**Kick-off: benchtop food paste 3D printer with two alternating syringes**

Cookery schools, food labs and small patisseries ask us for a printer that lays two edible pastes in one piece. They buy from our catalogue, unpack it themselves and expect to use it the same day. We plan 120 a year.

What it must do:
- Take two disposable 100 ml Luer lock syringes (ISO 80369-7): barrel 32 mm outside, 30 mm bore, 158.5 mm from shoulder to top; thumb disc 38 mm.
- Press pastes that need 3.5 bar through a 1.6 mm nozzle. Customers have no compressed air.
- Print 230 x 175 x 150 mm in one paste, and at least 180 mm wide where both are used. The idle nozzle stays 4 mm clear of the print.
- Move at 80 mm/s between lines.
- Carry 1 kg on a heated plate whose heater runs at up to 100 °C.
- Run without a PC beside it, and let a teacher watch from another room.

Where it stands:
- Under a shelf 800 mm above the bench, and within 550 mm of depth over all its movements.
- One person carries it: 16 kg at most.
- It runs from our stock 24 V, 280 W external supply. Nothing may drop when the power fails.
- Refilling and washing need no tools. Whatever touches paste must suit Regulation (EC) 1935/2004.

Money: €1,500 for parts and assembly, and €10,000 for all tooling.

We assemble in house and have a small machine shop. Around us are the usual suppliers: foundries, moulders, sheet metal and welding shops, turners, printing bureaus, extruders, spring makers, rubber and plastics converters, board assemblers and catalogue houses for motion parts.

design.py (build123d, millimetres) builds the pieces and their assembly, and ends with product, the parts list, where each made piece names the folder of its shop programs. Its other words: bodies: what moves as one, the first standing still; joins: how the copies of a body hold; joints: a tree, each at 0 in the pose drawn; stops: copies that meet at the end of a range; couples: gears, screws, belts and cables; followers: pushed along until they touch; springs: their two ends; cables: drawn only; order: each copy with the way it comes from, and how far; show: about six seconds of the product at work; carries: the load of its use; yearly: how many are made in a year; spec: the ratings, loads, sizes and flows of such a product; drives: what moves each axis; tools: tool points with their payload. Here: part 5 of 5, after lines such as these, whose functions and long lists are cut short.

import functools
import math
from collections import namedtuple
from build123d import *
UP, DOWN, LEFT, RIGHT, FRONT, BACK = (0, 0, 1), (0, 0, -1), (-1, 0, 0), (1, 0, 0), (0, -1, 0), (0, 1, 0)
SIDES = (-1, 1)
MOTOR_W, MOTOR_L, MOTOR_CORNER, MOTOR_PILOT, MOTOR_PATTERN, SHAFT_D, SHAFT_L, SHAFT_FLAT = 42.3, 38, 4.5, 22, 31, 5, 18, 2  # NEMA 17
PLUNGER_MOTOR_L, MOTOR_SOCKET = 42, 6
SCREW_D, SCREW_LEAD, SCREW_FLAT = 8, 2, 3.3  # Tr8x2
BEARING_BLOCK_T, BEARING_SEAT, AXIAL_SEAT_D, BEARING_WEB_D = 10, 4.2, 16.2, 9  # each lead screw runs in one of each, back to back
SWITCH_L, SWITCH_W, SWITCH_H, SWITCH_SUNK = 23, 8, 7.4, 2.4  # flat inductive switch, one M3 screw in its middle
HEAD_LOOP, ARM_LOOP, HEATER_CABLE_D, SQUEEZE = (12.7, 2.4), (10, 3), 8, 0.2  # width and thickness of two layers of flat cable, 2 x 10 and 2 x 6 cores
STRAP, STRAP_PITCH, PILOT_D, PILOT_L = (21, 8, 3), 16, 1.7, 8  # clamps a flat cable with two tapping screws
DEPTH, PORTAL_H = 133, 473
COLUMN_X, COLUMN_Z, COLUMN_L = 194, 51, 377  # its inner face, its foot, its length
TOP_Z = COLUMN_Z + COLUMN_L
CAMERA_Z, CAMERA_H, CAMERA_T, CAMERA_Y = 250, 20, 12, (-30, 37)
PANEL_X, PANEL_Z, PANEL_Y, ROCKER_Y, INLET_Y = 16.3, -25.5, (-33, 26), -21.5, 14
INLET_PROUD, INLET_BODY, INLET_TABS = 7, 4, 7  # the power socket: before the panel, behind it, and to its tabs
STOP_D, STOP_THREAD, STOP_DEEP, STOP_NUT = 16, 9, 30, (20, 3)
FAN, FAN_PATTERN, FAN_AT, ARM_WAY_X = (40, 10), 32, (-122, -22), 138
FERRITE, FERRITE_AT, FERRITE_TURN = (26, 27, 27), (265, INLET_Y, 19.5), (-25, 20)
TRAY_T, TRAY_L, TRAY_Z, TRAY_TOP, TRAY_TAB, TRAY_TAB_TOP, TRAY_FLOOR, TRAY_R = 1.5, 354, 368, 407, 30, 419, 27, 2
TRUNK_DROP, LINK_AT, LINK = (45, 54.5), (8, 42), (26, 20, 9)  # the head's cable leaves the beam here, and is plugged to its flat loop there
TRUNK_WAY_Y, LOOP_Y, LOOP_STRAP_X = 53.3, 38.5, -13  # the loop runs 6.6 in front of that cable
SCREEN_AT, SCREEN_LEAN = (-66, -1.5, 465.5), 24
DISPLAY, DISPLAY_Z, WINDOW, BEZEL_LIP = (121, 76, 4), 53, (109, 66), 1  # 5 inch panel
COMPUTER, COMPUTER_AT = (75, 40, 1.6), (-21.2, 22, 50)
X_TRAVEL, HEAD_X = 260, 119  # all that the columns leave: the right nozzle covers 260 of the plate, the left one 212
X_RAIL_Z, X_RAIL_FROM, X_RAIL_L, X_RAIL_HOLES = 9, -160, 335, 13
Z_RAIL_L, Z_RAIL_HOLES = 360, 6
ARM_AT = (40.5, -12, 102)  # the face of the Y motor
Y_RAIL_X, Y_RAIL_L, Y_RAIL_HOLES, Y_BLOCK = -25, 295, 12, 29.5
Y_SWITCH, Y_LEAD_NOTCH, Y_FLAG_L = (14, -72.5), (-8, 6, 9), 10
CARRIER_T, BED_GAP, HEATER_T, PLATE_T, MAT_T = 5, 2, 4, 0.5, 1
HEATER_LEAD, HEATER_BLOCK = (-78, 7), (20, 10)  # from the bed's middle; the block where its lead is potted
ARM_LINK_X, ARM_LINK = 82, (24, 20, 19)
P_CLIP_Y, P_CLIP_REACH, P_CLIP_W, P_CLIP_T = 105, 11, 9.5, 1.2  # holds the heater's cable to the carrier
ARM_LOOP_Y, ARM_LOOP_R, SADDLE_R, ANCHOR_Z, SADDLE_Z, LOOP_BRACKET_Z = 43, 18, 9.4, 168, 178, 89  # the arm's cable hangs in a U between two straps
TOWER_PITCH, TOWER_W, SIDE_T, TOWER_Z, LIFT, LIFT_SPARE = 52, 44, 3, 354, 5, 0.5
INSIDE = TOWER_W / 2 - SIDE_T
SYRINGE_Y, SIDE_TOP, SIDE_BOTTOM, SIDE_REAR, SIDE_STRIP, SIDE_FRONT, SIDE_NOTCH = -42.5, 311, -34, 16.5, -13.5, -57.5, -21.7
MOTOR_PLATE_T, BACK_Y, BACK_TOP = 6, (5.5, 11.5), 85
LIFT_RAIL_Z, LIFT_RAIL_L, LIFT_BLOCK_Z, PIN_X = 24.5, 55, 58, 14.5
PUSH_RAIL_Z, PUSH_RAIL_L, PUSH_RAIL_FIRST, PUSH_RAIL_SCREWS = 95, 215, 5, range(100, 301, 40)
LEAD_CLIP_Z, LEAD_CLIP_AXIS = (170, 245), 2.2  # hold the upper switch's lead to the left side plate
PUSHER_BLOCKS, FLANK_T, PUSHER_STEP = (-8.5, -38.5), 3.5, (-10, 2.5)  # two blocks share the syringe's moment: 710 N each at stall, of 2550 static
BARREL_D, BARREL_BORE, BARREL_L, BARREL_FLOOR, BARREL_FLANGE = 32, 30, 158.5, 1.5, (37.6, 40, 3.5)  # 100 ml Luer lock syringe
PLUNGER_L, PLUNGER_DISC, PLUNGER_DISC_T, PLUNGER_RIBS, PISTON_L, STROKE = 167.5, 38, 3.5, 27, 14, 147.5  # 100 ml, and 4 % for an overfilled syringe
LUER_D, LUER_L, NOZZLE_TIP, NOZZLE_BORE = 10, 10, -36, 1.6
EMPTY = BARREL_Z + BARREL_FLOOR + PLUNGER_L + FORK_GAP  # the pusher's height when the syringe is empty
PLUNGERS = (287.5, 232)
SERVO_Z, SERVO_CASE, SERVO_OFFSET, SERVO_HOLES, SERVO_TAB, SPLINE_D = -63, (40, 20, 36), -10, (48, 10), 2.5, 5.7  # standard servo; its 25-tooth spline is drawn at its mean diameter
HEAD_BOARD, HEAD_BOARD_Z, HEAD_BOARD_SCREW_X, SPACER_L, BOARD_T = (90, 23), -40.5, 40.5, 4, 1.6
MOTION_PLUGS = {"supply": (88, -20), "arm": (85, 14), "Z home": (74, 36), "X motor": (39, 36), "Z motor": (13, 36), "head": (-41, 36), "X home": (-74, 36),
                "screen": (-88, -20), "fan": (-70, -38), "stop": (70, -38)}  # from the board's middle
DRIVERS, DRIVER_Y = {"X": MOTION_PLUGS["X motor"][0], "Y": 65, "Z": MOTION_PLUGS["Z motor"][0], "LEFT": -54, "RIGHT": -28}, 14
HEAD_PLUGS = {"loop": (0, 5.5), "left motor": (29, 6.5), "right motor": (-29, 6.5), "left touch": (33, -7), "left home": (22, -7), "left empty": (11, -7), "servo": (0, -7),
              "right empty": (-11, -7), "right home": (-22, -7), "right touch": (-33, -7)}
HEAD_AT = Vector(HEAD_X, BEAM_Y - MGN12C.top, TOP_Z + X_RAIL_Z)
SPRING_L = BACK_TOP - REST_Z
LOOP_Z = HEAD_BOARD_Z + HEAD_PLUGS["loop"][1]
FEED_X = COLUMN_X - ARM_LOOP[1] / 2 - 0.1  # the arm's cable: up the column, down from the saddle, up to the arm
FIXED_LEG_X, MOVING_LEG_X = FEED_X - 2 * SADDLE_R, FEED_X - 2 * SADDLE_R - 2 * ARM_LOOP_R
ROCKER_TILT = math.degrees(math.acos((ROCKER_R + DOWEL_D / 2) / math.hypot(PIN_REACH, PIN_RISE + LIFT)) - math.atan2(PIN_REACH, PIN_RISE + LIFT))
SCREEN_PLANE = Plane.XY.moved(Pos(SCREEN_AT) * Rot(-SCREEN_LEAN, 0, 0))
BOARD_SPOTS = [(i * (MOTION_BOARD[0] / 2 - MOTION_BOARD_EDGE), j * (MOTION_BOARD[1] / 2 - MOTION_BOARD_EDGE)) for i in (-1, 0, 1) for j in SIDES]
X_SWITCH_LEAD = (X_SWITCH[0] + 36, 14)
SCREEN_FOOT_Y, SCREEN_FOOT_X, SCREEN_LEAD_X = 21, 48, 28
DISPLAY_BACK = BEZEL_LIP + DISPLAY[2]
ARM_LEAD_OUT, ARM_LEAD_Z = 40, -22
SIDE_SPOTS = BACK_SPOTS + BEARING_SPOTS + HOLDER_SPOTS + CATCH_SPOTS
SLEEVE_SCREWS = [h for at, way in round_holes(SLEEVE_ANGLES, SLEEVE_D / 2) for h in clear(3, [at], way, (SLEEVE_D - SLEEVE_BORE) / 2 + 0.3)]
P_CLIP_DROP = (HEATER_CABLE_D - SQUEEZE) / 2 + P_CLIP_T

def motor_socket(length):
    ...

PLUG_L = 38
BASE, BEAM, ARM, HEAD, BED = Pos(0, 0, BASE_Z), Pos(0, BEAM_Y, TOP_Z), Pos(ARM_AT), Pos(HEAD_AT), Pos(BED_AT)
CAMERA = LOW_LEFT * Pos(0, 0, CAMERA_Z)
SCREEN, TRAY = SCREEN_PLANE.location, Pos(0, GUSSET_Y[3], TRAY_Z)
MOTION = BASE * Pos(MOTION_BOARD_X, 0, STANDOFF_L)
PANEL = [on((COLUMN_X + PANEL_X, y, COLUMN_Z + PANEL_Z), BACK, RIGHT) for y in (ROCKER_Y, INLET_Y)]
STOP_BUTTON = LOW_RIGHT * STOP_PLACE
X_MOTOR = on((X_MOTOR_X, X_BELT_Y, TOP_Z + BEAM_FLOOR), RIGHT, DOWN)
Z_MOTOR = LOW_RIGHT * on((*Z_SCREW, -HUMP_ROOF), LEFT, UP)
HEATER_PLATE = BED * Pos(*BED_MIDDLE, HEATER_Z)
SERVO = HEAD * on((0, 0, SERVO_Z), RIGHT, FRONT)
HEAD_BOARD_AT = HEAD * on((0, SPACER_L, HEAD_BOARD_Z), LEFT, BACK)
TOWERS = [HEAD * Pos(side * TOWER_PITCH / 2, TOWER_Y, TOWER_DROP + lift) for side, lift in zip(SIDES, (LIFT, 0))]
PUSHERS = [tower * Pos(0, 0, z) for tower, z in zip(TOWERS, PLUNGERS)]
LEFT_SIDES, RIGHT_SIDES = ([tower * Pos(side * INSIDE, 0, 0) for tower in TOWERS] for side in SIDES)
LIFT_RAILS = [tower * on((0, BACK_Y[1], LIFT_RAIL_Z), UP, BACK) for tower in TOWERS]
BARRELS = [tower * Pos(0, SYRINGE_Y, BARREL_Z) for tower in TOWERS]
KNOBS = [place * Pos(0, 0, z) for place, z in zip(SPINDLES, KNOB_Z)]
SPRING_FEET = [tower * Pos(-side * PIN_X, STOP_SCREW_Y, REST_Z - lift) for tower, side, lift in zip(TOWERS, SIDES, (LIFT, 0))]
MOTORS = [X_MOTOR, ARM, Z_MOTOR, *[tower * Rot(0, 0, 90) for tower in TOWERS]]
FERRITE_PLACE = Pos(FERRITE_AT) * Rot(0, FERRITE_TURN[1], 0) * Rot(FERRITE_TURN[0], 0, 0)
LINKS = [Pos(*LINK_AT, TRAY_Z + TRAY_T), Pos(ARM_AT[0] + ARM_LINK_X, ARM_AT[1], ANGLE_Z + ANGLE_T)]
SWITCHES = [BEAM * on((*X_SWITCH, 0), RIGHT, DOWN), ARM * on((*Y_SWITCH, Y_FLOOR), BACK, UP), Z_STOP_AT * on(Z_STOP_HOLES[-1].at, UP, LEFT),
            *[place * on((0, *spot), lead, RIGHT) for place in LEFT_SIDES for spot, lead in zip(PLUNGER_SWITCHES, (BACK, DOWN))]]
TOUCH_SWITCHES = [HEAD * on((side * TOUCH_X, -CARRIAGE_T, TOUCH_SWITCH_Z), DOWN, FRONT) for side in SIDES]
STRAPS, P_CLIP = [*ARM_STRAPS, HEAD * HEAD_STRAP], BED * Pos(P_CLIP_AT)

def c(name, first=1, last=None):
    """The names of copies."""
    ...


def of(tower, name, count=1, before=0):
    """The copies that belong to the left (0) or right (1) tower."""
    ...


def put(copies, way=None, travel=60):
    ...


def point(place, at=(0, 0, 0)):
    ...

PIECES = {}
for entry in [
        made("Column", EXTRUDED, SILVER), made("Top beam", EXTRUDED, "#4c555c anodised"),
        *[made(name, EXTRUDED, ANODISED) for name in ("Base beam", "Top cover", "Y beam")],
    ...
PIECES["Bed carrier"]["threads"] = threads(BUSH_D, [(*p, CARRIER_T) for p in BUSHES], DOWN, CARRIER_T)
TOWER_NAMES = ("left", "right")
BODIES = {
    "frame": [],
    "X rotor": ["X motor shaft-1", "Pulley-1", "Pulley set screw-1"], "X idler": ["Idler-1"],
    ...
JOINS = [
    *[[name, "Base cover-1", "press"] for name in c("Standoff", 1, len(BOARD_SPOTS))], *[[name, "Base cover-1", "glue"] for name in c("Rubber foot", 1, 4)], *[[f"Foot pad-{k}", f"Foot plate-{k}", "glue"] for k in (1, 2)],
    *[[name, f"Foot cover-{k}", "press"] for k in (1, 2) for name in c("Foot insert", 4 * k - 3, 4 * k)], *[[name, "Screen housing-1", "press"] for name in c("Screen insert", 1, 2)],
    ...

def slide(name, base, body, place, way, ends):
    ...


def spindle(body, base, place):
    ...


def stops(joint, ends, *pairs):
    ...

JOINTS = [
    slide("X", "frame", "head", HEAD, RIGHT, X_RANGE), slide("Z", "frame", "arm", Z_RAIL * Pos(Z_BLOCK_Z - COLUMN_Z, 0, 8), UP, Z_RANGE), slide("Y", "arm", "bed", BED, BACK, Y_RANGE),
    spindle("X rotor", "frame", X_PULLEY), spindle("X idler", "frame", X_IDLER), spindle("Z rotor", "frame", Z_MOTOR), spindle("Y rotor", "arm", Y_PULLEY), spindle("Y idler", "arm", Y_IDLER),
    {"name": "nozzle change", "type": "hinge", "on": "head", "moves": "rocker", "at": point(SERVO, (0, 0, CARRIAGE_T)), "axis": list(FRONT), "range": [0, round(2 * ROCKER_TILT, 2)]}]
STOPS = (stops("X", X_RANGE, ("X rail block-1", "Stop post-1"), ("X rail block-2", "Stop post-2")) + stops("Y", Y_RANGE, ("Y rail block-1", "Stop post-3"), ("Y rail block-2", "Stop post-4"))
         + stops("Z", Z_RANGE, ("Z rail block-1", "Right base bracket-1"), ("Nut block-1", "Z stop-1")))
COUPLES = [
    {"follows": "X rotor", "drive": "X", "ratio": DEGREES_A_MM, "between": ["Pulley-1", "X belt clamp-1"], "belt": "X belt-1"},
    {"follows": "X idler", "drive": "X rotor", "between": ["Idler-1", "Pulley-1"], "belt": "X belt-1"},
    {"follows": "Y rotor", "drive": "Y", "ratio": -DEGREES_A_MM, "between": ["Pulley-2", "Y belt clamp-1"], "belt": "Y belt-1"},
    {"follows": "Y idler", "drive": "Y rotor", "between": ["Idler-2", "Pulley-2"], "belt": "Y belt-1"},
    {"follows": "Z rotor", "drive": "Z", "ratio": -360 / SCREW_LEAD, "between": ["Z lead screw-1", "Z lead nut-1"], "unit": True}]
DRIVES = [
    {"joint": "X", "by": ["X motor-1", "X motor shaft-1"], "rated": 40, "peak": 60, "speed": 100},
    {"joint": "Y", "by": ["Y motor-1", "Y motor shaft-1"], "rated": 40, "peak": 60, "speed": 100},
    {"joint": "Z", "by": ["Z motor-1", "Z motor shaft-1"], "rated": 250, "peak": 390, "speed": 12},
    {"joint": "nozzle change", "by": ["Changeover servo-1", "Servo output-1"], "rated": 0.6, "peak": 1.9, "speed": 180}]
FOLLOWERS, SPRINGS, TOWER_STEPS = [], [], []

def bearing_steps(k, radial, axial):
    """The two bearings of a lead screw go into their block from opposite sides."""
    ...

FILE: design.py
for t, side in enumerate(TOWER_NAMES):
    one = lambda name: f"{name}-{t + 1}"
    tower, rotor, push, lift, plunge, spring = f"{side} tower", f"{side} rotor", f"{side} pusher", f"{side} lift", f"{side} plunger", f"{side.title()} balance spring-1"
    coupling, coupling_screws, posts, blocks = f"Coupling-{t + 2}", of(t, "Coupling set screw", 2, 2), of(t, "Stop post", 2, 4), of(t, "Pusher rail block", 2)
    switches, switch_screws, clips, magnets = of(t, "Home switch", 2, 3), of(t, "Switch screw", 2, 3), of(t, "Cable clip", 2), of(t, "Catch magnet", 3)
    collars, collar_screws = ([f"{name}-{t + k}" for k in (1, 3)] for name in ("Locking collar", "Collar set screw"))
    nut_screws, bushes, bush_screws = of(t, "Lead nut screw", 2, 4), of(t, "Pivot bush", 2), of(t, "Pivot screw", 2)
    left_screws, right_screws, rail_screws = of(t, "Left side screw", len(SIDE_SPOTS)), of(t, "Right side screw", len(SIDE_SPOTS)), of(t, "Pusher rail screw", len(PUSH_RAIL_SCREWS))
    BODIES[tower] = [*map(one, ("Touch target screw", "Back plate", "Lift rail", "Lift pin", "Catch pin", "Motor plate", "Plunger motor", "Left side plate", "Right side plate", "Bearing block",
                                "Thrust bearing outer ring", "Axial bearing housing washer", "Nozzle height screw", "Pusher rail", "Flange holder", "Flange spring", "Catch bar", "Sleeve",
                                "Sleeve keeper", "Syringe seat", "Syringe barrel", "Nozzle")),
                     *of(t, "Lift rail screw", 3), *of(t, "Motor plate screw", 2), *of(t, "Plunger motor screw", 4), *of(t, "Flange spring screw", 2), *of(t, "Sleeve screw", 2),
                     *of(t, "Tower post screw", 2), *left_screws, *right_screws, *rail_screws, *bushes, *bush_screws, *posts, *switches, *switch_screws, *clips, *magnets, spring]
    BODIES[rotor] = [*map(one, ("Plunger motor shaft", "Plunger lead screw", "Priming knob", "Knob insert", "Knob set screw", "Thrust bearing inner ring", "Axial bearing shaft washer")),
                     coupling, *coupling_screws, *collars, *collar_screws]
    BODIES[push] = [*map(one, ("Pusher", "Plunger fork", "Plunger lead nut", "Syringe plunger", "Syringe piston", "Clamp knob", "Clamp bolt")), *blocks, *nut_screws,
                    *of(t, "Pusher screw", 4), *of(t, "Flank screw", 4), *of(t, "Fork screw", 2)]
    JOINS += [[one("Thrust bearing outer ring"), one("Bearing block"), "press"], [one("Knob insert"), one("Priming knob"), "press"], [one("Clamp bolt"), one("Clamp knob"), "glue"],
              [one("Lift pin"), one("Back plate"), "press"], [one("Catch pin"), one("Back plate"), "press"], [one("Sleeve keeper"), one("Sleeve"), "glue"],
              *[join for magnet in magnets for join in ([magnet, one("Catch bar"), "glue"], [one("Sleeve keeper"), magnet, "magnet"])],
              *[[clip, one("Left side plate"), "glue"] for clip in clips],
              [one("Nozzle"), one("Syringe barrel"), "press"]]  # the Luer lock's thread draws it onto the cone
    lifts, stroke = ((-LIFT, LIFT_SPARE), (0, LIFT + LIFT_SPARE))[t], (EMPTY - PLUNGERS[t], EMPTY + STROKE - PLUNGERS[t])
    JOINTS += [slide(lift, "head", tower, LIFT_RAILS[t] * Pos(LIFT_RAIL_L / 2, 0, 4), UP, lifts), spindle(rotor, tower, TOWERS[t] * Pos(0, 0, BACK_TOP + BEARING_BLOCK_T / 2)),
               slide(plunge, tower, push, PUSHERS[t] * Pos(INSIDE - 4, 0, sum(PUSHER_BLOCKS) / 2), UP, stroke)]
    STOPS += (stops(lift, lifts, (one("Nozzle height screw"), "Rest block-1"), (one("Catch pin"), "Rest block-1"))
              + stops(plunge, stroke, (blocks[1], one("Bearing block")), (blocks[0], posts[0])))
    COUPLES += [{"follows": rotor, "drive": plunge, "ratio": -360 / SCREW_LEAD, "between": [one("Plunger lead screw"), one("Plunger lead nut")], "unit": True}]
    FOLLOWERS += [{"joint": lift, "between": [one("Lift pin"), "Rocker-1"], "toward": -1}]
    SPRINGS += [{"copy": spring, "from": ["head", point(SPRING_FEET[t])], "to": [tower, point(SPRING_FEET[t], (0, 0, SPRING_L - lifts[0]))]}]
    DRIVES += [{"joint": plunge, "by": [one("Plunger motor"), one("Plunger motor shaft")], "rated": 400, "peak": 500, "speed": 8}]
    knob_way = Plane(KNOBS[t]).x_dir
    TOWER_STEPS += [
        {"group": f"{side} motor", "steps": [put([one("Plunger motor"), one("Plunger motor shaft")]), put([coupling], UP, 30), put(coupling_screws[:1], BACK, 15)]},
        {"group": f"{side} bearings", "steps": [put([one("Bearing block")]), *bearing_steps(t + 1, UP, DOWN), put([one("Nozzle height screw"), one("Touch target screw")], UP, 35),
                                                put([spring], DOWN, 30)]},
        {"group": f"{side} nut", "steps": [put([one("Pusher")]), put([one("Plunger lead nut")], DOWN, 40), put(nut_screws, DOWN, 35), put([one("Plunger fork")], DOWN, 50),
                                           put(of(t, "Fork screw", 2), DOWN, 50)]},
        {"group": f"{side} guide", "steps": [
            put([one("Right side plate")]), put([one("Pusher rail")], LEFT, 15), put(rail_screws, LEFT, 15), put(blocks, UP, 150),
            put(posts, LEFT, 20), put(of(t, "Tower post screw", 2), LEFT, 20), put([f"@{side} nut"], LEFT, 40), put(of(t, "Pusher screw", 4) + of(t, "Flank screw", 4), LEFT, 35),
            put(bushes[1:], LEFT, 15), put(bush_screws[1:], RIGHT, 20)]},
        {"group": f"{side} cheek", "steps": [put([one("Left side plate")]), put(switches + clips + bushes[:1], RIGHT, 15), put(switch_screws, RIGHT, 15), put(bush_screws[:1], LEFT, 20)]},
        {"group": f"{side} holder", "steps": [put([one("Flange holder")]), put([one("Flange spring")], UP, 15), put(of(t, "Flange spring screw", 2), UP, 15)]},
        {"group": f"{side} catch", "steps": [put([one("Catch bar")]), put(magnets, FRONT, 15)]},
        {"group": f"{side} knob", "steps": [put([one("Priming knob")]), put([one("Knob insert")], knob_way, 20)]},
        {"group": f"{side} clamp", "steps": [put([one("Clamp knob")]), put([one("Clamp bolt")], UP, 55)]},
        {"group": f"{side} syringe", "steps": [put([one("Syringe barrel"), one("Syringe plunger"), one("Syringe piston")]), put([one("Nozzle")], DOWN, 15)]},
        {"group": f"{side} sleeve", "steps": [
            put([one("Sleeve")]), put([one("Syringe seat")], DOWN, 20), *[put([name], -Vector(h.along), 15) for name, h in zip(of(t, "Sleeve screw", 2), SLEEVE_SCREWS)],
            put([one("Sleeve keeper")], BACK, 15), put([f"@{side} syringe"], UP, 170)]},
        {"group": tower, "steps": [
            put([one("Back plate")]), put([one("Lift rail")], BACK, 15), put(of(t, "Lift rail screw", 3), BACK, 15), put([one("Lift rail block")], UP, 70),
            put([one("Motor plate")], DOWN, 15), put(of(t, "Motor plate screw", 2), DOWN, 15),
            put([f"@{side} motor"], DOWN, 45), put(of(t, "Plunger motor screw", 4), UP, 100), put([one("Lift pin"), one("Catch pin")], BACK, 20),
            put([f"@{side} bearings"], UP, 35), put([f"@{side} guide"], RIGHT, 50), put([f"@{side} holder"], FRONT, 50), put([f"@{side} catch"], LEFT, 50),
            put(right_screws, RIGHT, 15), put(collars[1:], FRONT, 70), put(collars[:1], BACK, 35),
            put([one("Plunger lead screw")], UP, 300), put(coupling_screws[1:] + collar_screws[:1], BACK, 25), put(collar_screws[1:], FRONT, 60),
            put([f"@{side} cheek"], LEFT, 20), put(left_screws, LEFT, 15), put([f"@{side} knob"], UP, 35), put([one("Knob set screw")], knob_way, 25)]}]

SCREEN_FRONT = tuple(-SCREEN_PLANE.y_dir)
ORDER = [
    put(["Base beam-1"]),
    {"group": "Z motor", "steps": [put(["Right base bracket-1"]), put(["Z motor-1", "Z motor shaft-1"], DOWN, 70), put(c("Z motor screw", 1, 4), UP, 25), put(["Coupling-1"], UP, 25),
                                   put(["Coupling set screw-1"], LEFT, 40)]},
    put(["@Z motor"], RIGHT, 60), put(c("Corner screw", 5, 8), RIGHT, 50), put(["Left base bracket-1"], LEFT, 20), put(c("Corner screw", 1, 4), LEFT, 50),
    put(c("Column", 1, 2), UP, 40), put(c("Column foot screw", 1, 8), DOWN, 60),
    put(["Lead bush-2"], RIGHT, 15), put(["Lead bush-3"], LEFT, 20), put(["Cable grommet-1"], UP, 20),
    put(c("Slot nut", 6, 8), UP, 345), put(c("Slot nut", 1, 3), UP, 160), put(c("Slot nut", 4, 5), UP, 30), put(c("Lower slot strip", 1, 2) + c("Upper slot strip", 1, 2), RIGHT, 25),
    put(c("Rail nut", 1, Z_RAIL_HOLES), UP, 365), put(["Z rail-1"], UP, 385), put(c("Z rail screw", 1, Z_RAIL_HOLES), LEFT, 40), put(["Z rail block-1"], UP, 385),
    {"group": "Z nut", "steps": [put(["Nut block-1"]), put(["Z home flag-1"], BACK, 15), put(["Z lead nut-1"], DOWN, 35), put(c("Lead nut screw", 1, 4), DOWN, 15)]},
    put(["Loop anchor-1"], LEFT, 50), put(["Anchor screw-1"], LEFT, 50), put(["Cable strap-1"], LEFT, 30), put(c("Strap screw", 1, 2), LEFT, 30),
    {"group": "Z bearings", "steps": [put(["Z bearing block-1"]), *bearing_steps(3, DOWN, UP)]},
    put(["Bearing spacer-1"], LEFT, 40), put(["@Z bearings"], LEFT, 50), put(c("Z bearing screw", 1, 2), LEFT, 50), put(["Locking collar-5"], LEFT, 40),
    put(["Z lead screw-1"], UP, 370), put(["Coupling set screw-2", "Collar set screw-5"], LEFT, 40), put(["@Z nut"], UP, 345),
    put(["Z carriage-1"], LEFT, 40), put(c("Z block screw", 1, 4) + c("Nut block screw", 1, 2), LEFT, 70),
    put(["Z stop-1"], UP, 155), put(["Z stop screw-1"], LEFT, 40), put(["Home switch-3"], LEFT, 40), put(["Switch screw-3"], LEFT, 40),
    {"group": "camera", "steps": [put(["Camera holder-1"]), put(["Camera-1"], LEFT, 20)]}, put(["@camera"], RIGHT, 40), put(c("Camera holder screw", 1, 2), RIGHT, 40),
    {"group": "X motor", "steps": [put(["X motor-1", "X motor shaft-1"]), put(["Pulley-1"], DOWN, 20), put(["Pulley set screw-1"], RIGHT, 30)]},
    {"group": "carriage", "steps": [
        put(["Carriage plate-1"]), put(["Rest block-1"], FRONT, 20), put(c("Rest block screw", 1, 2), FRONT, 20),
        put(c("Nozzle touch switch", 1, 2), FRONT, 20), put(c("Switch screw", 8, 9), FRONT, 20),
        put(["Changeover servo-1", "Servo output-1"], BACK, 55), put(c("Servo screw", 1, 4), BACK, 50), put(["Rocker-1"], FRONT, 15), put(["Rocker screw-1"], FRONT, 20)]},
    *TOWER_STEPS,
    {"group": "top beam", "steps": [
        put(["Top beam-1"]), put(["Cable grommet-2", "Lead bush-1"], UP, 35), put(["X rail-1"], FRONT, 15),
        put(c("X rail screw", 1, X_RAIL_HOLES), FRONT, 20), put(c("Rail plug", 1, X_RAIL_HOLES), FRONT, 10),
        put(["X rail block-1"], RIGHT, 130), put(["X rail block-2"], RIGHT, 100), put(c("Stop post", 1, 2), FRONT, 20), put(c("Axis post screw", 1, 2), FRONT, 25),
        put(["Idler bracket-1"], DOWN, 20), put(c("Idler bracket screw", 1, 2), UP, 45), put(["Idler-1", "Idler core-1"], DOWN, 25), put(["X idler axle-1"], DOWN, 45),
        put(["Axle washer-1"], UP, 35), put(["Axle nut-1"], UP, 35), put(["Belt jack screw-1"], RIGHT, 30), put(["Home switch-1"], DOWN, 30), put(["Switch screw-1"], DOWN, 30),
        put(["@carriage"], FRONT, 70), put(c("X block screw", 1, 8), FRONT, 30), put(["@right tower"], FRONT, 80), put(["@left tower"], FRONT, 90), put(c("Lift block screw", 1, 8), BACK, 80),
        put(c("Board spacer", 1, 2), BACK, 70), put(["Head board-1"], BACK, 70), put(c("Head board screw", 1, 2), BACK, 70),
        put(["@X motor"], UP, 55), put(["Motor bracket-1"], DOWN, 25), put(c("X motor screw", 1, 4), DOWN, 40)]},
    put(["@top beam"], UP, 40), put(c("Column head screw", 1, 4), UP, 60), put(["Bracket slot screw-1"], RIGHT, 40), put(["Bracket slot screw-2"], LEFT, 150),
    put(["Z arm-1"], LEFT, 60), put(c("Arm screw", 1, 4), UP, 70), put(["Arm connector-1"], UP, 45), put(["Strain relief bush-1", "Loop bracket-1"], BACK, 15),
    put(c("Loop bracket screw", 1, 2), BACK, 50), put(["Cable strap-2"], LEFT, 30), put(c("Strap screw", 3, 4), LEFT, 30),
    {"group": "Y motor", "steps": [put(["Y motor-1", "Y motor shaft-1"]), put(["Pulley-2"], UP, 20), put(["Pulley set screw-2"], RIGHT, 30)]},
    {"group": "nose", "steps": [put(["Y nose-1"]), put(["Nose insert-1"], BACK, 30), put(["Idler-2", "Idler core-2"], BACK, 40), put(["Y idler axle-1"], UP, 30)]},
    {"group": "Y beam", "steps": [
        put(["Y beam-1"]), put(["Home switch-2"], UP, 20), put(["Switch screw-2"], UP, 20), put(["@Y motor"], DOWN, 30), put(c("Y motor screw", 1, 4), UP, 30),
        put(["Y rail-1"], UP, 20), put(c("Y rail screw", 1, Y_RAIL_HOLES), UP, 25), put(c("Y rail block", 1, 2), FRONT, 120), put(c("Stop post", 3, 4), UP, 20),
        put(c("Axis post screw", 3, 4), UP, 25), put(["@nose"], FRONT, 30), put(["Belt jack screw-2"], FRONT, 25), put(c("Nose screw", 1, 2), DOWN, 20)]},
    put(["@Y beam"], UP, 65), put(c("Y beam screw", 1, 4), UP, 35), {"put": ["Y belt-1"], "in_place": "wound"},  # an open length, threaded round its wheels
    {"put": ["Y drive cover-1"], "path": [[0, -120, 0], [220, 0, 0]]}, put(c("Drive cover screw", 1, 2), UP, 35), put(["Cover lug screw-1"], DOWN, 15),
    {"group": "Y clamp", "steps": [put(["Y belt clamp-1"]), put(c("Clamp insert", 1, 2), UP, 10)]},
    *[{"group": f"bush {k}", "steps": [put(c("Levelling bush", k)), put(c("Jam nut", k), UP, 20)]} for k in (1, 2, 3)],
    {"group": "carrier", "steps": [put(["Bed carrier-1"]), put(["Y home flag-1"], UP, 15), put(["Heater cable clip-1"], DOWN, 15), put(["Heater clip screw-1"], DOWN, 20),
                                   put(["@Y clamp"], DOWN, 15), put(c("Y clamp screw", 1, 2), UP, 15), *[put([f"@bush {k}"], DOWN, 25) for k in (1, 2, 3)]]},
    put(["@carrier"], UP, 30), put(c("Y block screw", 1, 8), UP, 20),
    {"group": "heater plate", "steps": [put(["Heater plate-1"]), put(c("Plate magnet", 1, 5), DOWN, 15), put(["Bed heater-1"], DOWN, 15), put(c("Corner piece", 1, 4), DOWN, 15),
                                        put(c("Corner piece screw", 1, 4), DOWN, 15)]},
    {"group": "print plate", "steps": [put(["Print plate-1"]), put(c("Plate pad", 1, 5), DOWN, 10)]},
    put(["Bed spacer-1"], UP, 15), put(["@heater plate"], UP, 30), put([*c("Bed screw", 1, 3), "Bed spacer screw-1"], UP, 25), put(["@print plate"], UP, 15),
    {"group": "X clamp", "steps": [put(["X belt clamp-1"]), put(["X home flag-1"], UP, 15)]},
    put(["@X clamp"], BACK, 80), put(c("X clamp screw", 1, 2), BACK, 80), {"put": ["X belt-1"], "in_place": "wound"},  # threaded likewise
    put(["Cable strap-3"], DOWN, 20), put(c("Strap screw", 5, 6), DOWN, 20),
    {"group": "tray", "steps": [put(["Cable tray-1"]), put(["Head loop connector-1"], UP, 55)]},
    put(["@tray"], BACK, 45), put(c("Tray screw", 1, 4), BACK, 20),
    {"group": "display", "steps": [put(["Screen bezel-1"]), put(["Touch display-1"], -Vector(SCREEN_FRONT), 15)]},
    {"group": "screen", "steps": [put(["Screen housing-1"]), put(c("Screen insert", 1, 2), DOWN, 20), put(["Screen computer-1"], SCREEN_FRONT, 40), put(c("Computer screw", 1, 4), SCREEN_FRONT, 40),
                                  put(["@display"], SCREEN_FRONT, 20), put(c("Display screw", 1, 4), -Vector(SCREEN_FRONT), 40)]},
    {"group": "top cover", "steps": [put(["Top cover-1"]), put(["Cable bush-1"], DOWN, 40), put(["@screen"], UP, 20), put(c("Screen screw", 1, 2), DOWN, 45)]},
    put(["@top cover"], UP, 45), put(c("Top cover screw", 1, 3), BACK, 15), put(c("Cap bracket", 1, 2), UP, 30), put(c("Cap bracket screw", 1, 4), UP, 50),
    put(["Left top cap-1", "Right top cap-1"], UP, 60), put(c("Top cap screw", 1, 4), BACK, 15), put(c("Grip screw", 1, 2), RIGHT, 18), put(c("Grip screw", 3, 4), LEFT, 18),
    {"group": "right base cap", "steps": [put(["Right base cap-1"]), put(["Stop nut-1"], BACK, 40), put(["Stop button-1"], FRONT, 35)]},
    put(["Left base cap-1"], LEFT, 55), put(["@right base cap"], RIGHT, 55), put(c("Base cap screw", 1, 4), DOWN, 15),
    put(["Main switch-1", "Power socket-1"], RIGHT, 30),
    {"group": "motion board", "steps": [put(["Motion board-1"]), put(c("Stepper driver", 1, len(DRIVERS)), UP, 15)]},
    {"group": "base cover", "steps": [put(["Base cover-1"]), put(c("Standoff", 1, len(BOARD_SPOTS)), DOWN, 15), put(["@motion board"], UP, 15),
                                      put(c("Motion board screw", 1, len(BOARD_SPOTS)), UP, 25), put(["Fan-1"], UP, 20), put(c("Fan screw", 1, 4), DOWN, 25), put(c("Fan nut", 1, 4), UP, 20)]},
    put(["@base cover"], DOWN, 35), put(c("Base cover screw", 1, 6), DOWN, 15), put(c("Rubber foot", 1, 4), DOWN, 15),
    *[{"group": f"foot {k}", "steps": [put(c("Foot cover", k)), put(c("Foot insert", 4 * k - 3, 4 * k), DOWN, 15), put(c("Foot plate", k), DOWN, 15),
                                       put(c("Foot cover screw", 4 * k - 3, 4 * k), DOWN, 15), put(c("Foot pad", k), DOWN, 10)]} for k in (1, 2)],
    put(["@foot 1"], DOWN, 35), put(["@foot 2"], DOWN, 35), put(c("Foot plate screw", 1, 8), DOWN, 20), put(["Power plug-1"], RIGHT, 25), put(["Ferrite-1"], RIGHT, 30),
    *[step for side in TOWER_NAMES for step in (put([f"@{side} sleeve"], FRONT, 60), put([f"@{side} clamp"], UP, 100))]]  # as at every refill

# Rails: +24V from the outside supply (280 W, 11.7 A) through the socket, the main switch and a 10 A fuse. The motion board makes +5V (3 A) for the screen and the logic,
# a second +5V (3 A) for the servo alone, and +3V3 (0.3 A); +24V_SENSORS (0.5 A) feeds the nine switches and the fan.
# X and Z motors (1.5 A): drivers A1 and A3, each by a cable of its own. X and Z home switches (24 V, NPN): inputs of the controller, likewise. Fan (0.05 A): its own two-core lead.
# Y motor (A2), Y home switch, bed heater (Q1, 5.8 A) and its thermistor: the flat arm cable to the arm connector, and their own leads from there.
# Plunger motors (A4, A5), servo (2.2 A at stall), the plungers' four end switches and both nozzle touch switches: the head cable, its flat loop and the head board.
# Screen computer (1.4 A), display (0.45 A) and camera (0.15 A): the screen cable, with a serial line; the camera's lead goes to the screen computer.
# The steppers have no brakes or encoders. The stop key on the screen disables all drivers, and the stop button and the main switch cut their supply.
# The drivers' +24V runs through the stop button's contact. When it comes back, the controller keeps them disabled until the user starts them on the screen.
# Every cable is laid with its plugs on, before the caps and covers. Flat cables are drawn as round ones of their thickness, and the supply's lead ends at its ferrite
def cable(d, *runs, finish="black rubber"):
    """Each run is a body and the corners of the way on it; a fourth number is that corner's radius. Between two runs the cable hangs free."""
    through = []
    for body, *corners in runs:
        points = [Vector(*tuple(p)[:3]) for p in corners]
        ways = [(b - a).normalized() for a, b in zip(points, points[1:])]
        spots = [(points[0], ways[0])]
        for corner, at, before, after in zip(corners[1:], points[1:], ways, ways[1:]):
            radius = (*corner, 3.1 * d)[3]
            back = radius * math.tan(math.radians(before.get_angle(after)) / 2)
            spots += [(at - before * back, before), (at + after * back, after)]
        through += [[body, [round(v, 2) for v in at], [round(v, 3) for v in way]] for at, way in spots + [(points[-1], ways[-1])]]
    return {"d": d, "finish": finish, "through": through}


def to_motion_board(name, dy=0, slant=0):
    """Down from under the base's top into a plug."""
    x, y = MOTION_PLUGS[name]
    return [point(MOTION, (x + slant, y + dy, 21)), point(MOTION, (x, y + dy, BOARD_T + 1))]


def to_head_board(name, rise=16):
    return [point(HEAD_BOARD_AT, (*HEAD_PLUGS[name], z)) for z in (rise, BOARD_T + 1)]


def leaving(place, at, run):
    """A lead from a motor or switch, which leaves along its own x axis."""
    return [point(place, at), point(place, Vector(at) + (run, 0, 0))]


def on_head(*points):
    return [HEAD_AT + p for p in points]


SWITCH_LEAD = (SWITCH_L / 2, 0, SWITCH_H / 2)
TAB_X, SUPPLY_Z, TERMINAL_X = COLUMN_X + PANEL_X - INLET_TABS, COLUMN_Z + PANEL_Z, COLUMN_X + PANEL_X - 17
LINK_Z, LOOP_LEVEL, ARM_LEAD, SADDLE_TOP = TRAY_Z + TRAY_T + LINK[2] / 2, HEAD_AT.Z + LOOP_Z, ARM_AT[2] + ARM_LEAD_Z, SADDLE_Z + SADDLE_R
ARM_LINK_AT, ARM_LINK_TOP = LINKS[1].position, LINKS[1].position.Z + ARM_LINK[2]
HEATER_END = Vector(point(HEATER_PLATE, (HEATER_LEAD[0], HEATER_LEAD[1] + HEATER_BLOCK[0] / 2, -HEATER_BLOCK[1] / 2 - 0.5)))
HEATER_GRIP = Vector(point(P_CLIP, (-P_CLIP_REACH, 0, -P_CLIP_DROP)))

CAMERA_LEVEL, SCREEN_HOLE = COLUMN_Z + CAMERA_Z, (SCREEN_AT[0] + SCREEN_LEAD_X, SCREEN_FOOT_Y)
SCREEN_END = (COMPUTER_AT[0] + COMPUTER[0] / 2 - 4, COMPUTER_AT[1] - COMPUTER[2] - 3)
X_HOME_HOLE, Y_HOME_NOTCH = point(BEAM, (*X_SWITCH_LEAD, 0)), point(ARM, (Y_SWITCH[0], Y_LEAD_NOTCH[0], Y_LEAD_NOTCH[2] + 2))


def to_screen(dy, z):
    """Up through the top cover to the screen computer."""
    x, y = SCREEN_HOLE
    return [(x - 40, y + 5 + dy, 447), (x + dy / 2, y + dy, 447), (x + dy / 2, y + dy, PORTAL_H + 5), point(SCREEN, (SCREEN_LEAD_X + 4, SCREEN_END[1], z)), point(SCREEN, (*SCREEN_END, z))]


def in_arm_loop(*points):
    return [(x, ARM_LOOP_Y, z) for x, z in points]


CABLES = [
    cable(6, ("frame", point(PANEL[1], (0, 0, PLUG_L - 4)), point(PANEL[1], (0, 0, PLUG_L)), point(FERRITE_PLACE, (FERRITE[0] / 2 + 1, 0, 0)))),
    cable(2.4, ("frame", *[(x, y, SUPPLY_Z) for x, y in ((TAB_X, INLET_Y - 9), (TAB_X, -4), (TERMINAL_X + 3, -11), (TERMINAL_X + 3, ROCKER_Y + 3.9))]), finish="red rubber"),
    cable(2.4, ("frame", (TERMINAL_X, ROCKER_Y, SUPPLY_Z), (150, ROCKER_Y, SUPPLY_Z), *to_motion_board("supply", -2.5)), finish="red rubber"),
    cable(2.4, ("frame", (TAB_X, INLET_Y + 9, SUPPLY_Z), (TAB_X, 35, SUPPLY_Z), (150, 35, 14), (135, 20, 14), (135, -17.5, 26), *to_motion_board("supply", 2.5))),
    cable(3, ("frame", (FAN_AT[0] + FAN[0] / 2, FAN_AT[1] - 10, 13), (-88, FAN_AT[1] - 10, 13), (-78, -38, 31), *to_motion_board("fan"))),
    cable(4, ("frame", point(STOP_BUTTON, (0, 0, -STOP_DEEP)), point(STOP_BUTTON, (0, 0, -STOP_DEEP - 28)), *to_motion_board("stop"))),
    cable(4, ("frame", *leaving(Z_MOTOR, motor_socket(MOTOR_L), 10), (115, -2, 31), (70, -2, 31), *to_motion_board("Z motor"))),
    cable(4, ("frame", *leaving(X_MOTOR, motor_socket(MOTOR_L), 13.35), (199.5, -1, 462), (205, 0, 400), (205, 0, 45), (205, 41, 45), (205, 41, 19), (150, 42, 19), (110, 50, 19), (80, 48, 31),
              *to_motion_board("X motor"))),
    cable(2, ("frame", *leaving(SWITCHES[2], SWITCH_LEAD, 20), (185, 0, 319), (185, 0, CAMERA_LEVEL), (209.5, 0, CAMERA_LEVEL), (209.5, 0, 39), (208.5, 45, 39), (205, 45.5, 22),
              (150, 46.5, 15), (120, 44, 24), *to_motion_board("Z home"))),
    cable(2, ("frame", *leaving(SWITCHES[0], SWITCH_LEAD, 4), (X_HOME_HOLE[0] - 10, X_HOME_HOLE[1], TOP_Z - SWITCH_H / 2), (*X_HOME_HOLE[:2], TOP_Z - SWITCH_H / 2), (*X_HOME_HOLE[:2], 439),
              (-175, 26, 439), (-208, 22, 438), (-208, 8.5, 438), (-210, 9, 400), (-210, 9, 40), (-195, 13, 20), (-120, 37, 31), *to_motion_board("X home"))),
    cable(5, ("frame", *to_motion_board("screen", slant=-12)[::-1], (-150, -6, 24), (-207.5, -6, 17), (-207.5, -6, 330), (-207.5, -2, 451), (-207.5, 30, 451), *to_screen(1.5, 50))),
    cable(3, ("frame", point(CAMERA, (3, 0, 0)), (-210.5, 0, CAMERA_LEVEL), (-210, 2.5, 444), (-209, 21.5, 444), *to_screen(-2.5, 62))),
    cable(0.5, ("frame", *[point(SCREEN, (COMPUTER_AT[0], y, DISPLAY_Z + dz)) for y, dz in ((COMPUTER_AT[1] - COMPUTER[2], 16), (12, 16), (DISPLAY_BACK, 8))]), finish="white rubber"),
    cable(6, ("frame", *to_motion_board("head", slant=-18)[::-1], (-80, 49, 29), (-160, 6, 17), (-203, 6, 17), (-203, 6, 330), (-200.5, -5, 420), (-200.5, -5, 461), (-184, 36, 461),
              (-120, TRUNK_DROP[1], 452), (*TRUNK_DROP, 452), (*TRUNK_DROP, LINK_Z), (LINK_AT[0] + LINK[0] / 2, LINK_AT[1] + 5, LINK_Z))),
    cable(HEAD_LOOP[1], ("frame", (LINK_AT[0] - LINK[0] / 2, LOOP_Y, LINK_Z - 2), (LINK_AT[0] - LINK[0], LOOP_Y, LINK_Z - 2)),
          ("head", (HEAD_X + LOOP_STRAP_X - STRAP[1], LOOP_Y, LOOP_LEVEL), (HEAD_X, LOOP_Y, LOOP_LEVEL), to_head_board("loop")[1])),
    cable(ARM_LOOP[1], ("frame", *to_motion_board("arm")[::-1], (112, ARM_LOOP_Y, 28), *in_arm_loop((ARM_WAY_X - 10, 30), (ARM_WAY_X + 8, 41), (FEED_X, 41), (FEED_X, SADDLE_TOP),
                                                                                                  (FIXED_LEG_X, SADDLE_TOP), (FIXED_LEG_X, ANCHOR_Z - STRAP[1]))),
          ("arm", *in_arm_loop((MOVING_LEG_X, LOOP_BRACKET_Z - STRAP[1]), (MOVING_LEG_X, 108)), (126, -8, 108), (126, -8, ARM_LINK_TOP))),
    cable(4, ("arm", *leaving(ARM, motor_socket(MOTOR_L), ARM_LINK_X - ARM_LINK[0] / 2 - motor_socket(MOTOR_L)[0]))),
    cable(2, ("arm", *leaving(SWITCHES[1], SWITCH_LEAD, 10), Y_HOME_NOTCH, (ARM_LINK_AT.X, *Y_HOME_NOTCH[1:]), (ARM_LINK_AT.X, Y_HOME_NOTCH[1], ARM_LINK_TOP))),
    cable(HEATER_CABLE_D, ("arm", (ARM_LINK_AT.X - ARM_LINK[0] / 2, ARM_AT[1], ARM_LEAD), (ARM_AT[0] + ARM_LEAD_OUT, ARM_AT[1], ARM_LEAD), (ARM_AT[0] + ARM_LEAD_OUT, 47, ARM_LEAD),
                           (-78, 47, 73, 55), (-76, -36, 82)),
          ("bed", HEATER_GRIP + (0, P_CLIP_W, 0), HEATER_GRIP - (0, P_CLIP_W, 0), HEATER_END + (0, 6, 0), HEATER_END)),
    cable(2, ("head", *leaving(SERVO, (SERVO_OFFSET + SERVO_CASE[0] / 2, 0, -26), 9), *on_head((19, 26, -47.5)), *to_head_board("servo", 22)))]
for t, (side, name) in enumerate(zip(SIDES, TOWER_NAMES)):
    behind = lambda x, plug, rise: ("head", *on_head((side * x, -3, 28), (side * x, 2.2, 19), (side * x, 2.2, -20), (side * x, rise + 4, -20), (side * 22, rise + 4, -34)), *to_head_board(plug, rise))
    down_the_plate = [point(LEFT_SIDES[t], (LEAD_CLIP_AXIS, y, z)) for y, z in ((0, LEAD_CLIP_Z[1] + 10), (0, 140), (SIDE_REAR, 140))]
    CABLES += [
        cable(3, (f"{name} tower", *leaving(MOTORS[3 + t], motor_socket(PLUNGER_MOTOR_L), 2)),
              ("head", *on_head((side * 34, 25, -90), (side * 34, 25, HEAD_BOARD_Z + HEAD_PLUGS[f"{name} motor"][1])), to_head_board(f"{name} motor")[1])),
        cable(2, ("head", *leaving(TOUCH_SWITCHES[t], SWITCH_LEAD, 2), *on_head((side * 47.5, -9, -42), (side * 47.5, 21, -47.5)), *to_head_board(f"{name} touch", 17))),
        cable(2, (f"{name} tower", *leaving(SWITCHES[3 + 2 * t], SWITCH_LEAD, 2)), behind(43, f"{name} empty", 22)),
        cable(2, (f"{name} tower", *leaving(SWITCHES[4 + 2 * t], SWITCH_LEAD, 6), *down_the_plate), behind(45.5, f"{name} home", 19))]

product = {
    "name": "Food paste 3D printer with two alternating syringes",
    "yearly": 120,
    "pieces": PIECES, "bodies": BODIES, "joins": JOINS, "joints": JOINTS, "stops": STOPS, "couples": COUPLES, "followers": FOLLOWERS, "springs": SPRINGS,
    "drives": DRIVES, "cables": CABLES, "order": ORDER,
    "tools": [{"on": "Print plate-1", "at": point(HEATER_PLATE, (0, 0, HEATER_T + PLATE_T)), "payload_kg": 1},
              *[{"on": f"Nozzle-{t + 1}", "at": point(barrel, (0, 0, NOZZLE_TIP)), "payload_kg": 0.13} for t, barrel in enumerate(BARRELS)]],
    "carries": [{"on": ["Print plate-1"], "newtons": 10}],
    "spec": {"size": [510, None, 700], "grams": 14600, "volts": 24, "watts": 280, "hot": {"Bed heater-1": 100},
             "flows": [{"of": "food paste", "bar": 3.5, "in": point(barrel, (0, 0, BARREL_FLOOR + 5)), "out": point(barrel, (0, 0, NOZZLE_TIP + 1)), "bore": NOZZLE_BORE} for barrel in BARRELS]},
    "show": [
        {"move": {"X": -117, "Y": 105, "Z": 164}, "seconds": 1.6},
        {"move": {"X": -37, "Y": 165, "right plunger": -12}, "seconds": 0.7}, {"move": {"X": -197, "right plunger": -30}, "seconds": 0.9},
        {"move": {"X": -117, "Y": 45, "right plunger": -48}, "seconds": 0.8},
        {"move": {"nozzle change": round(2 * ROCKER_TILT, 2), "X": -65, "Z": 160}, "seconds": 0.7},
        {"move": {"X": 5, "Y": 125, "left plunger": -35}, "seconds": 0.8}, {"move": {"X": -135, "left plunger": -75}, "seconds": 0.9},
        {"move": {"Z": 10, "Y": 0, "X": 0}, "seconds": 1.4}]}
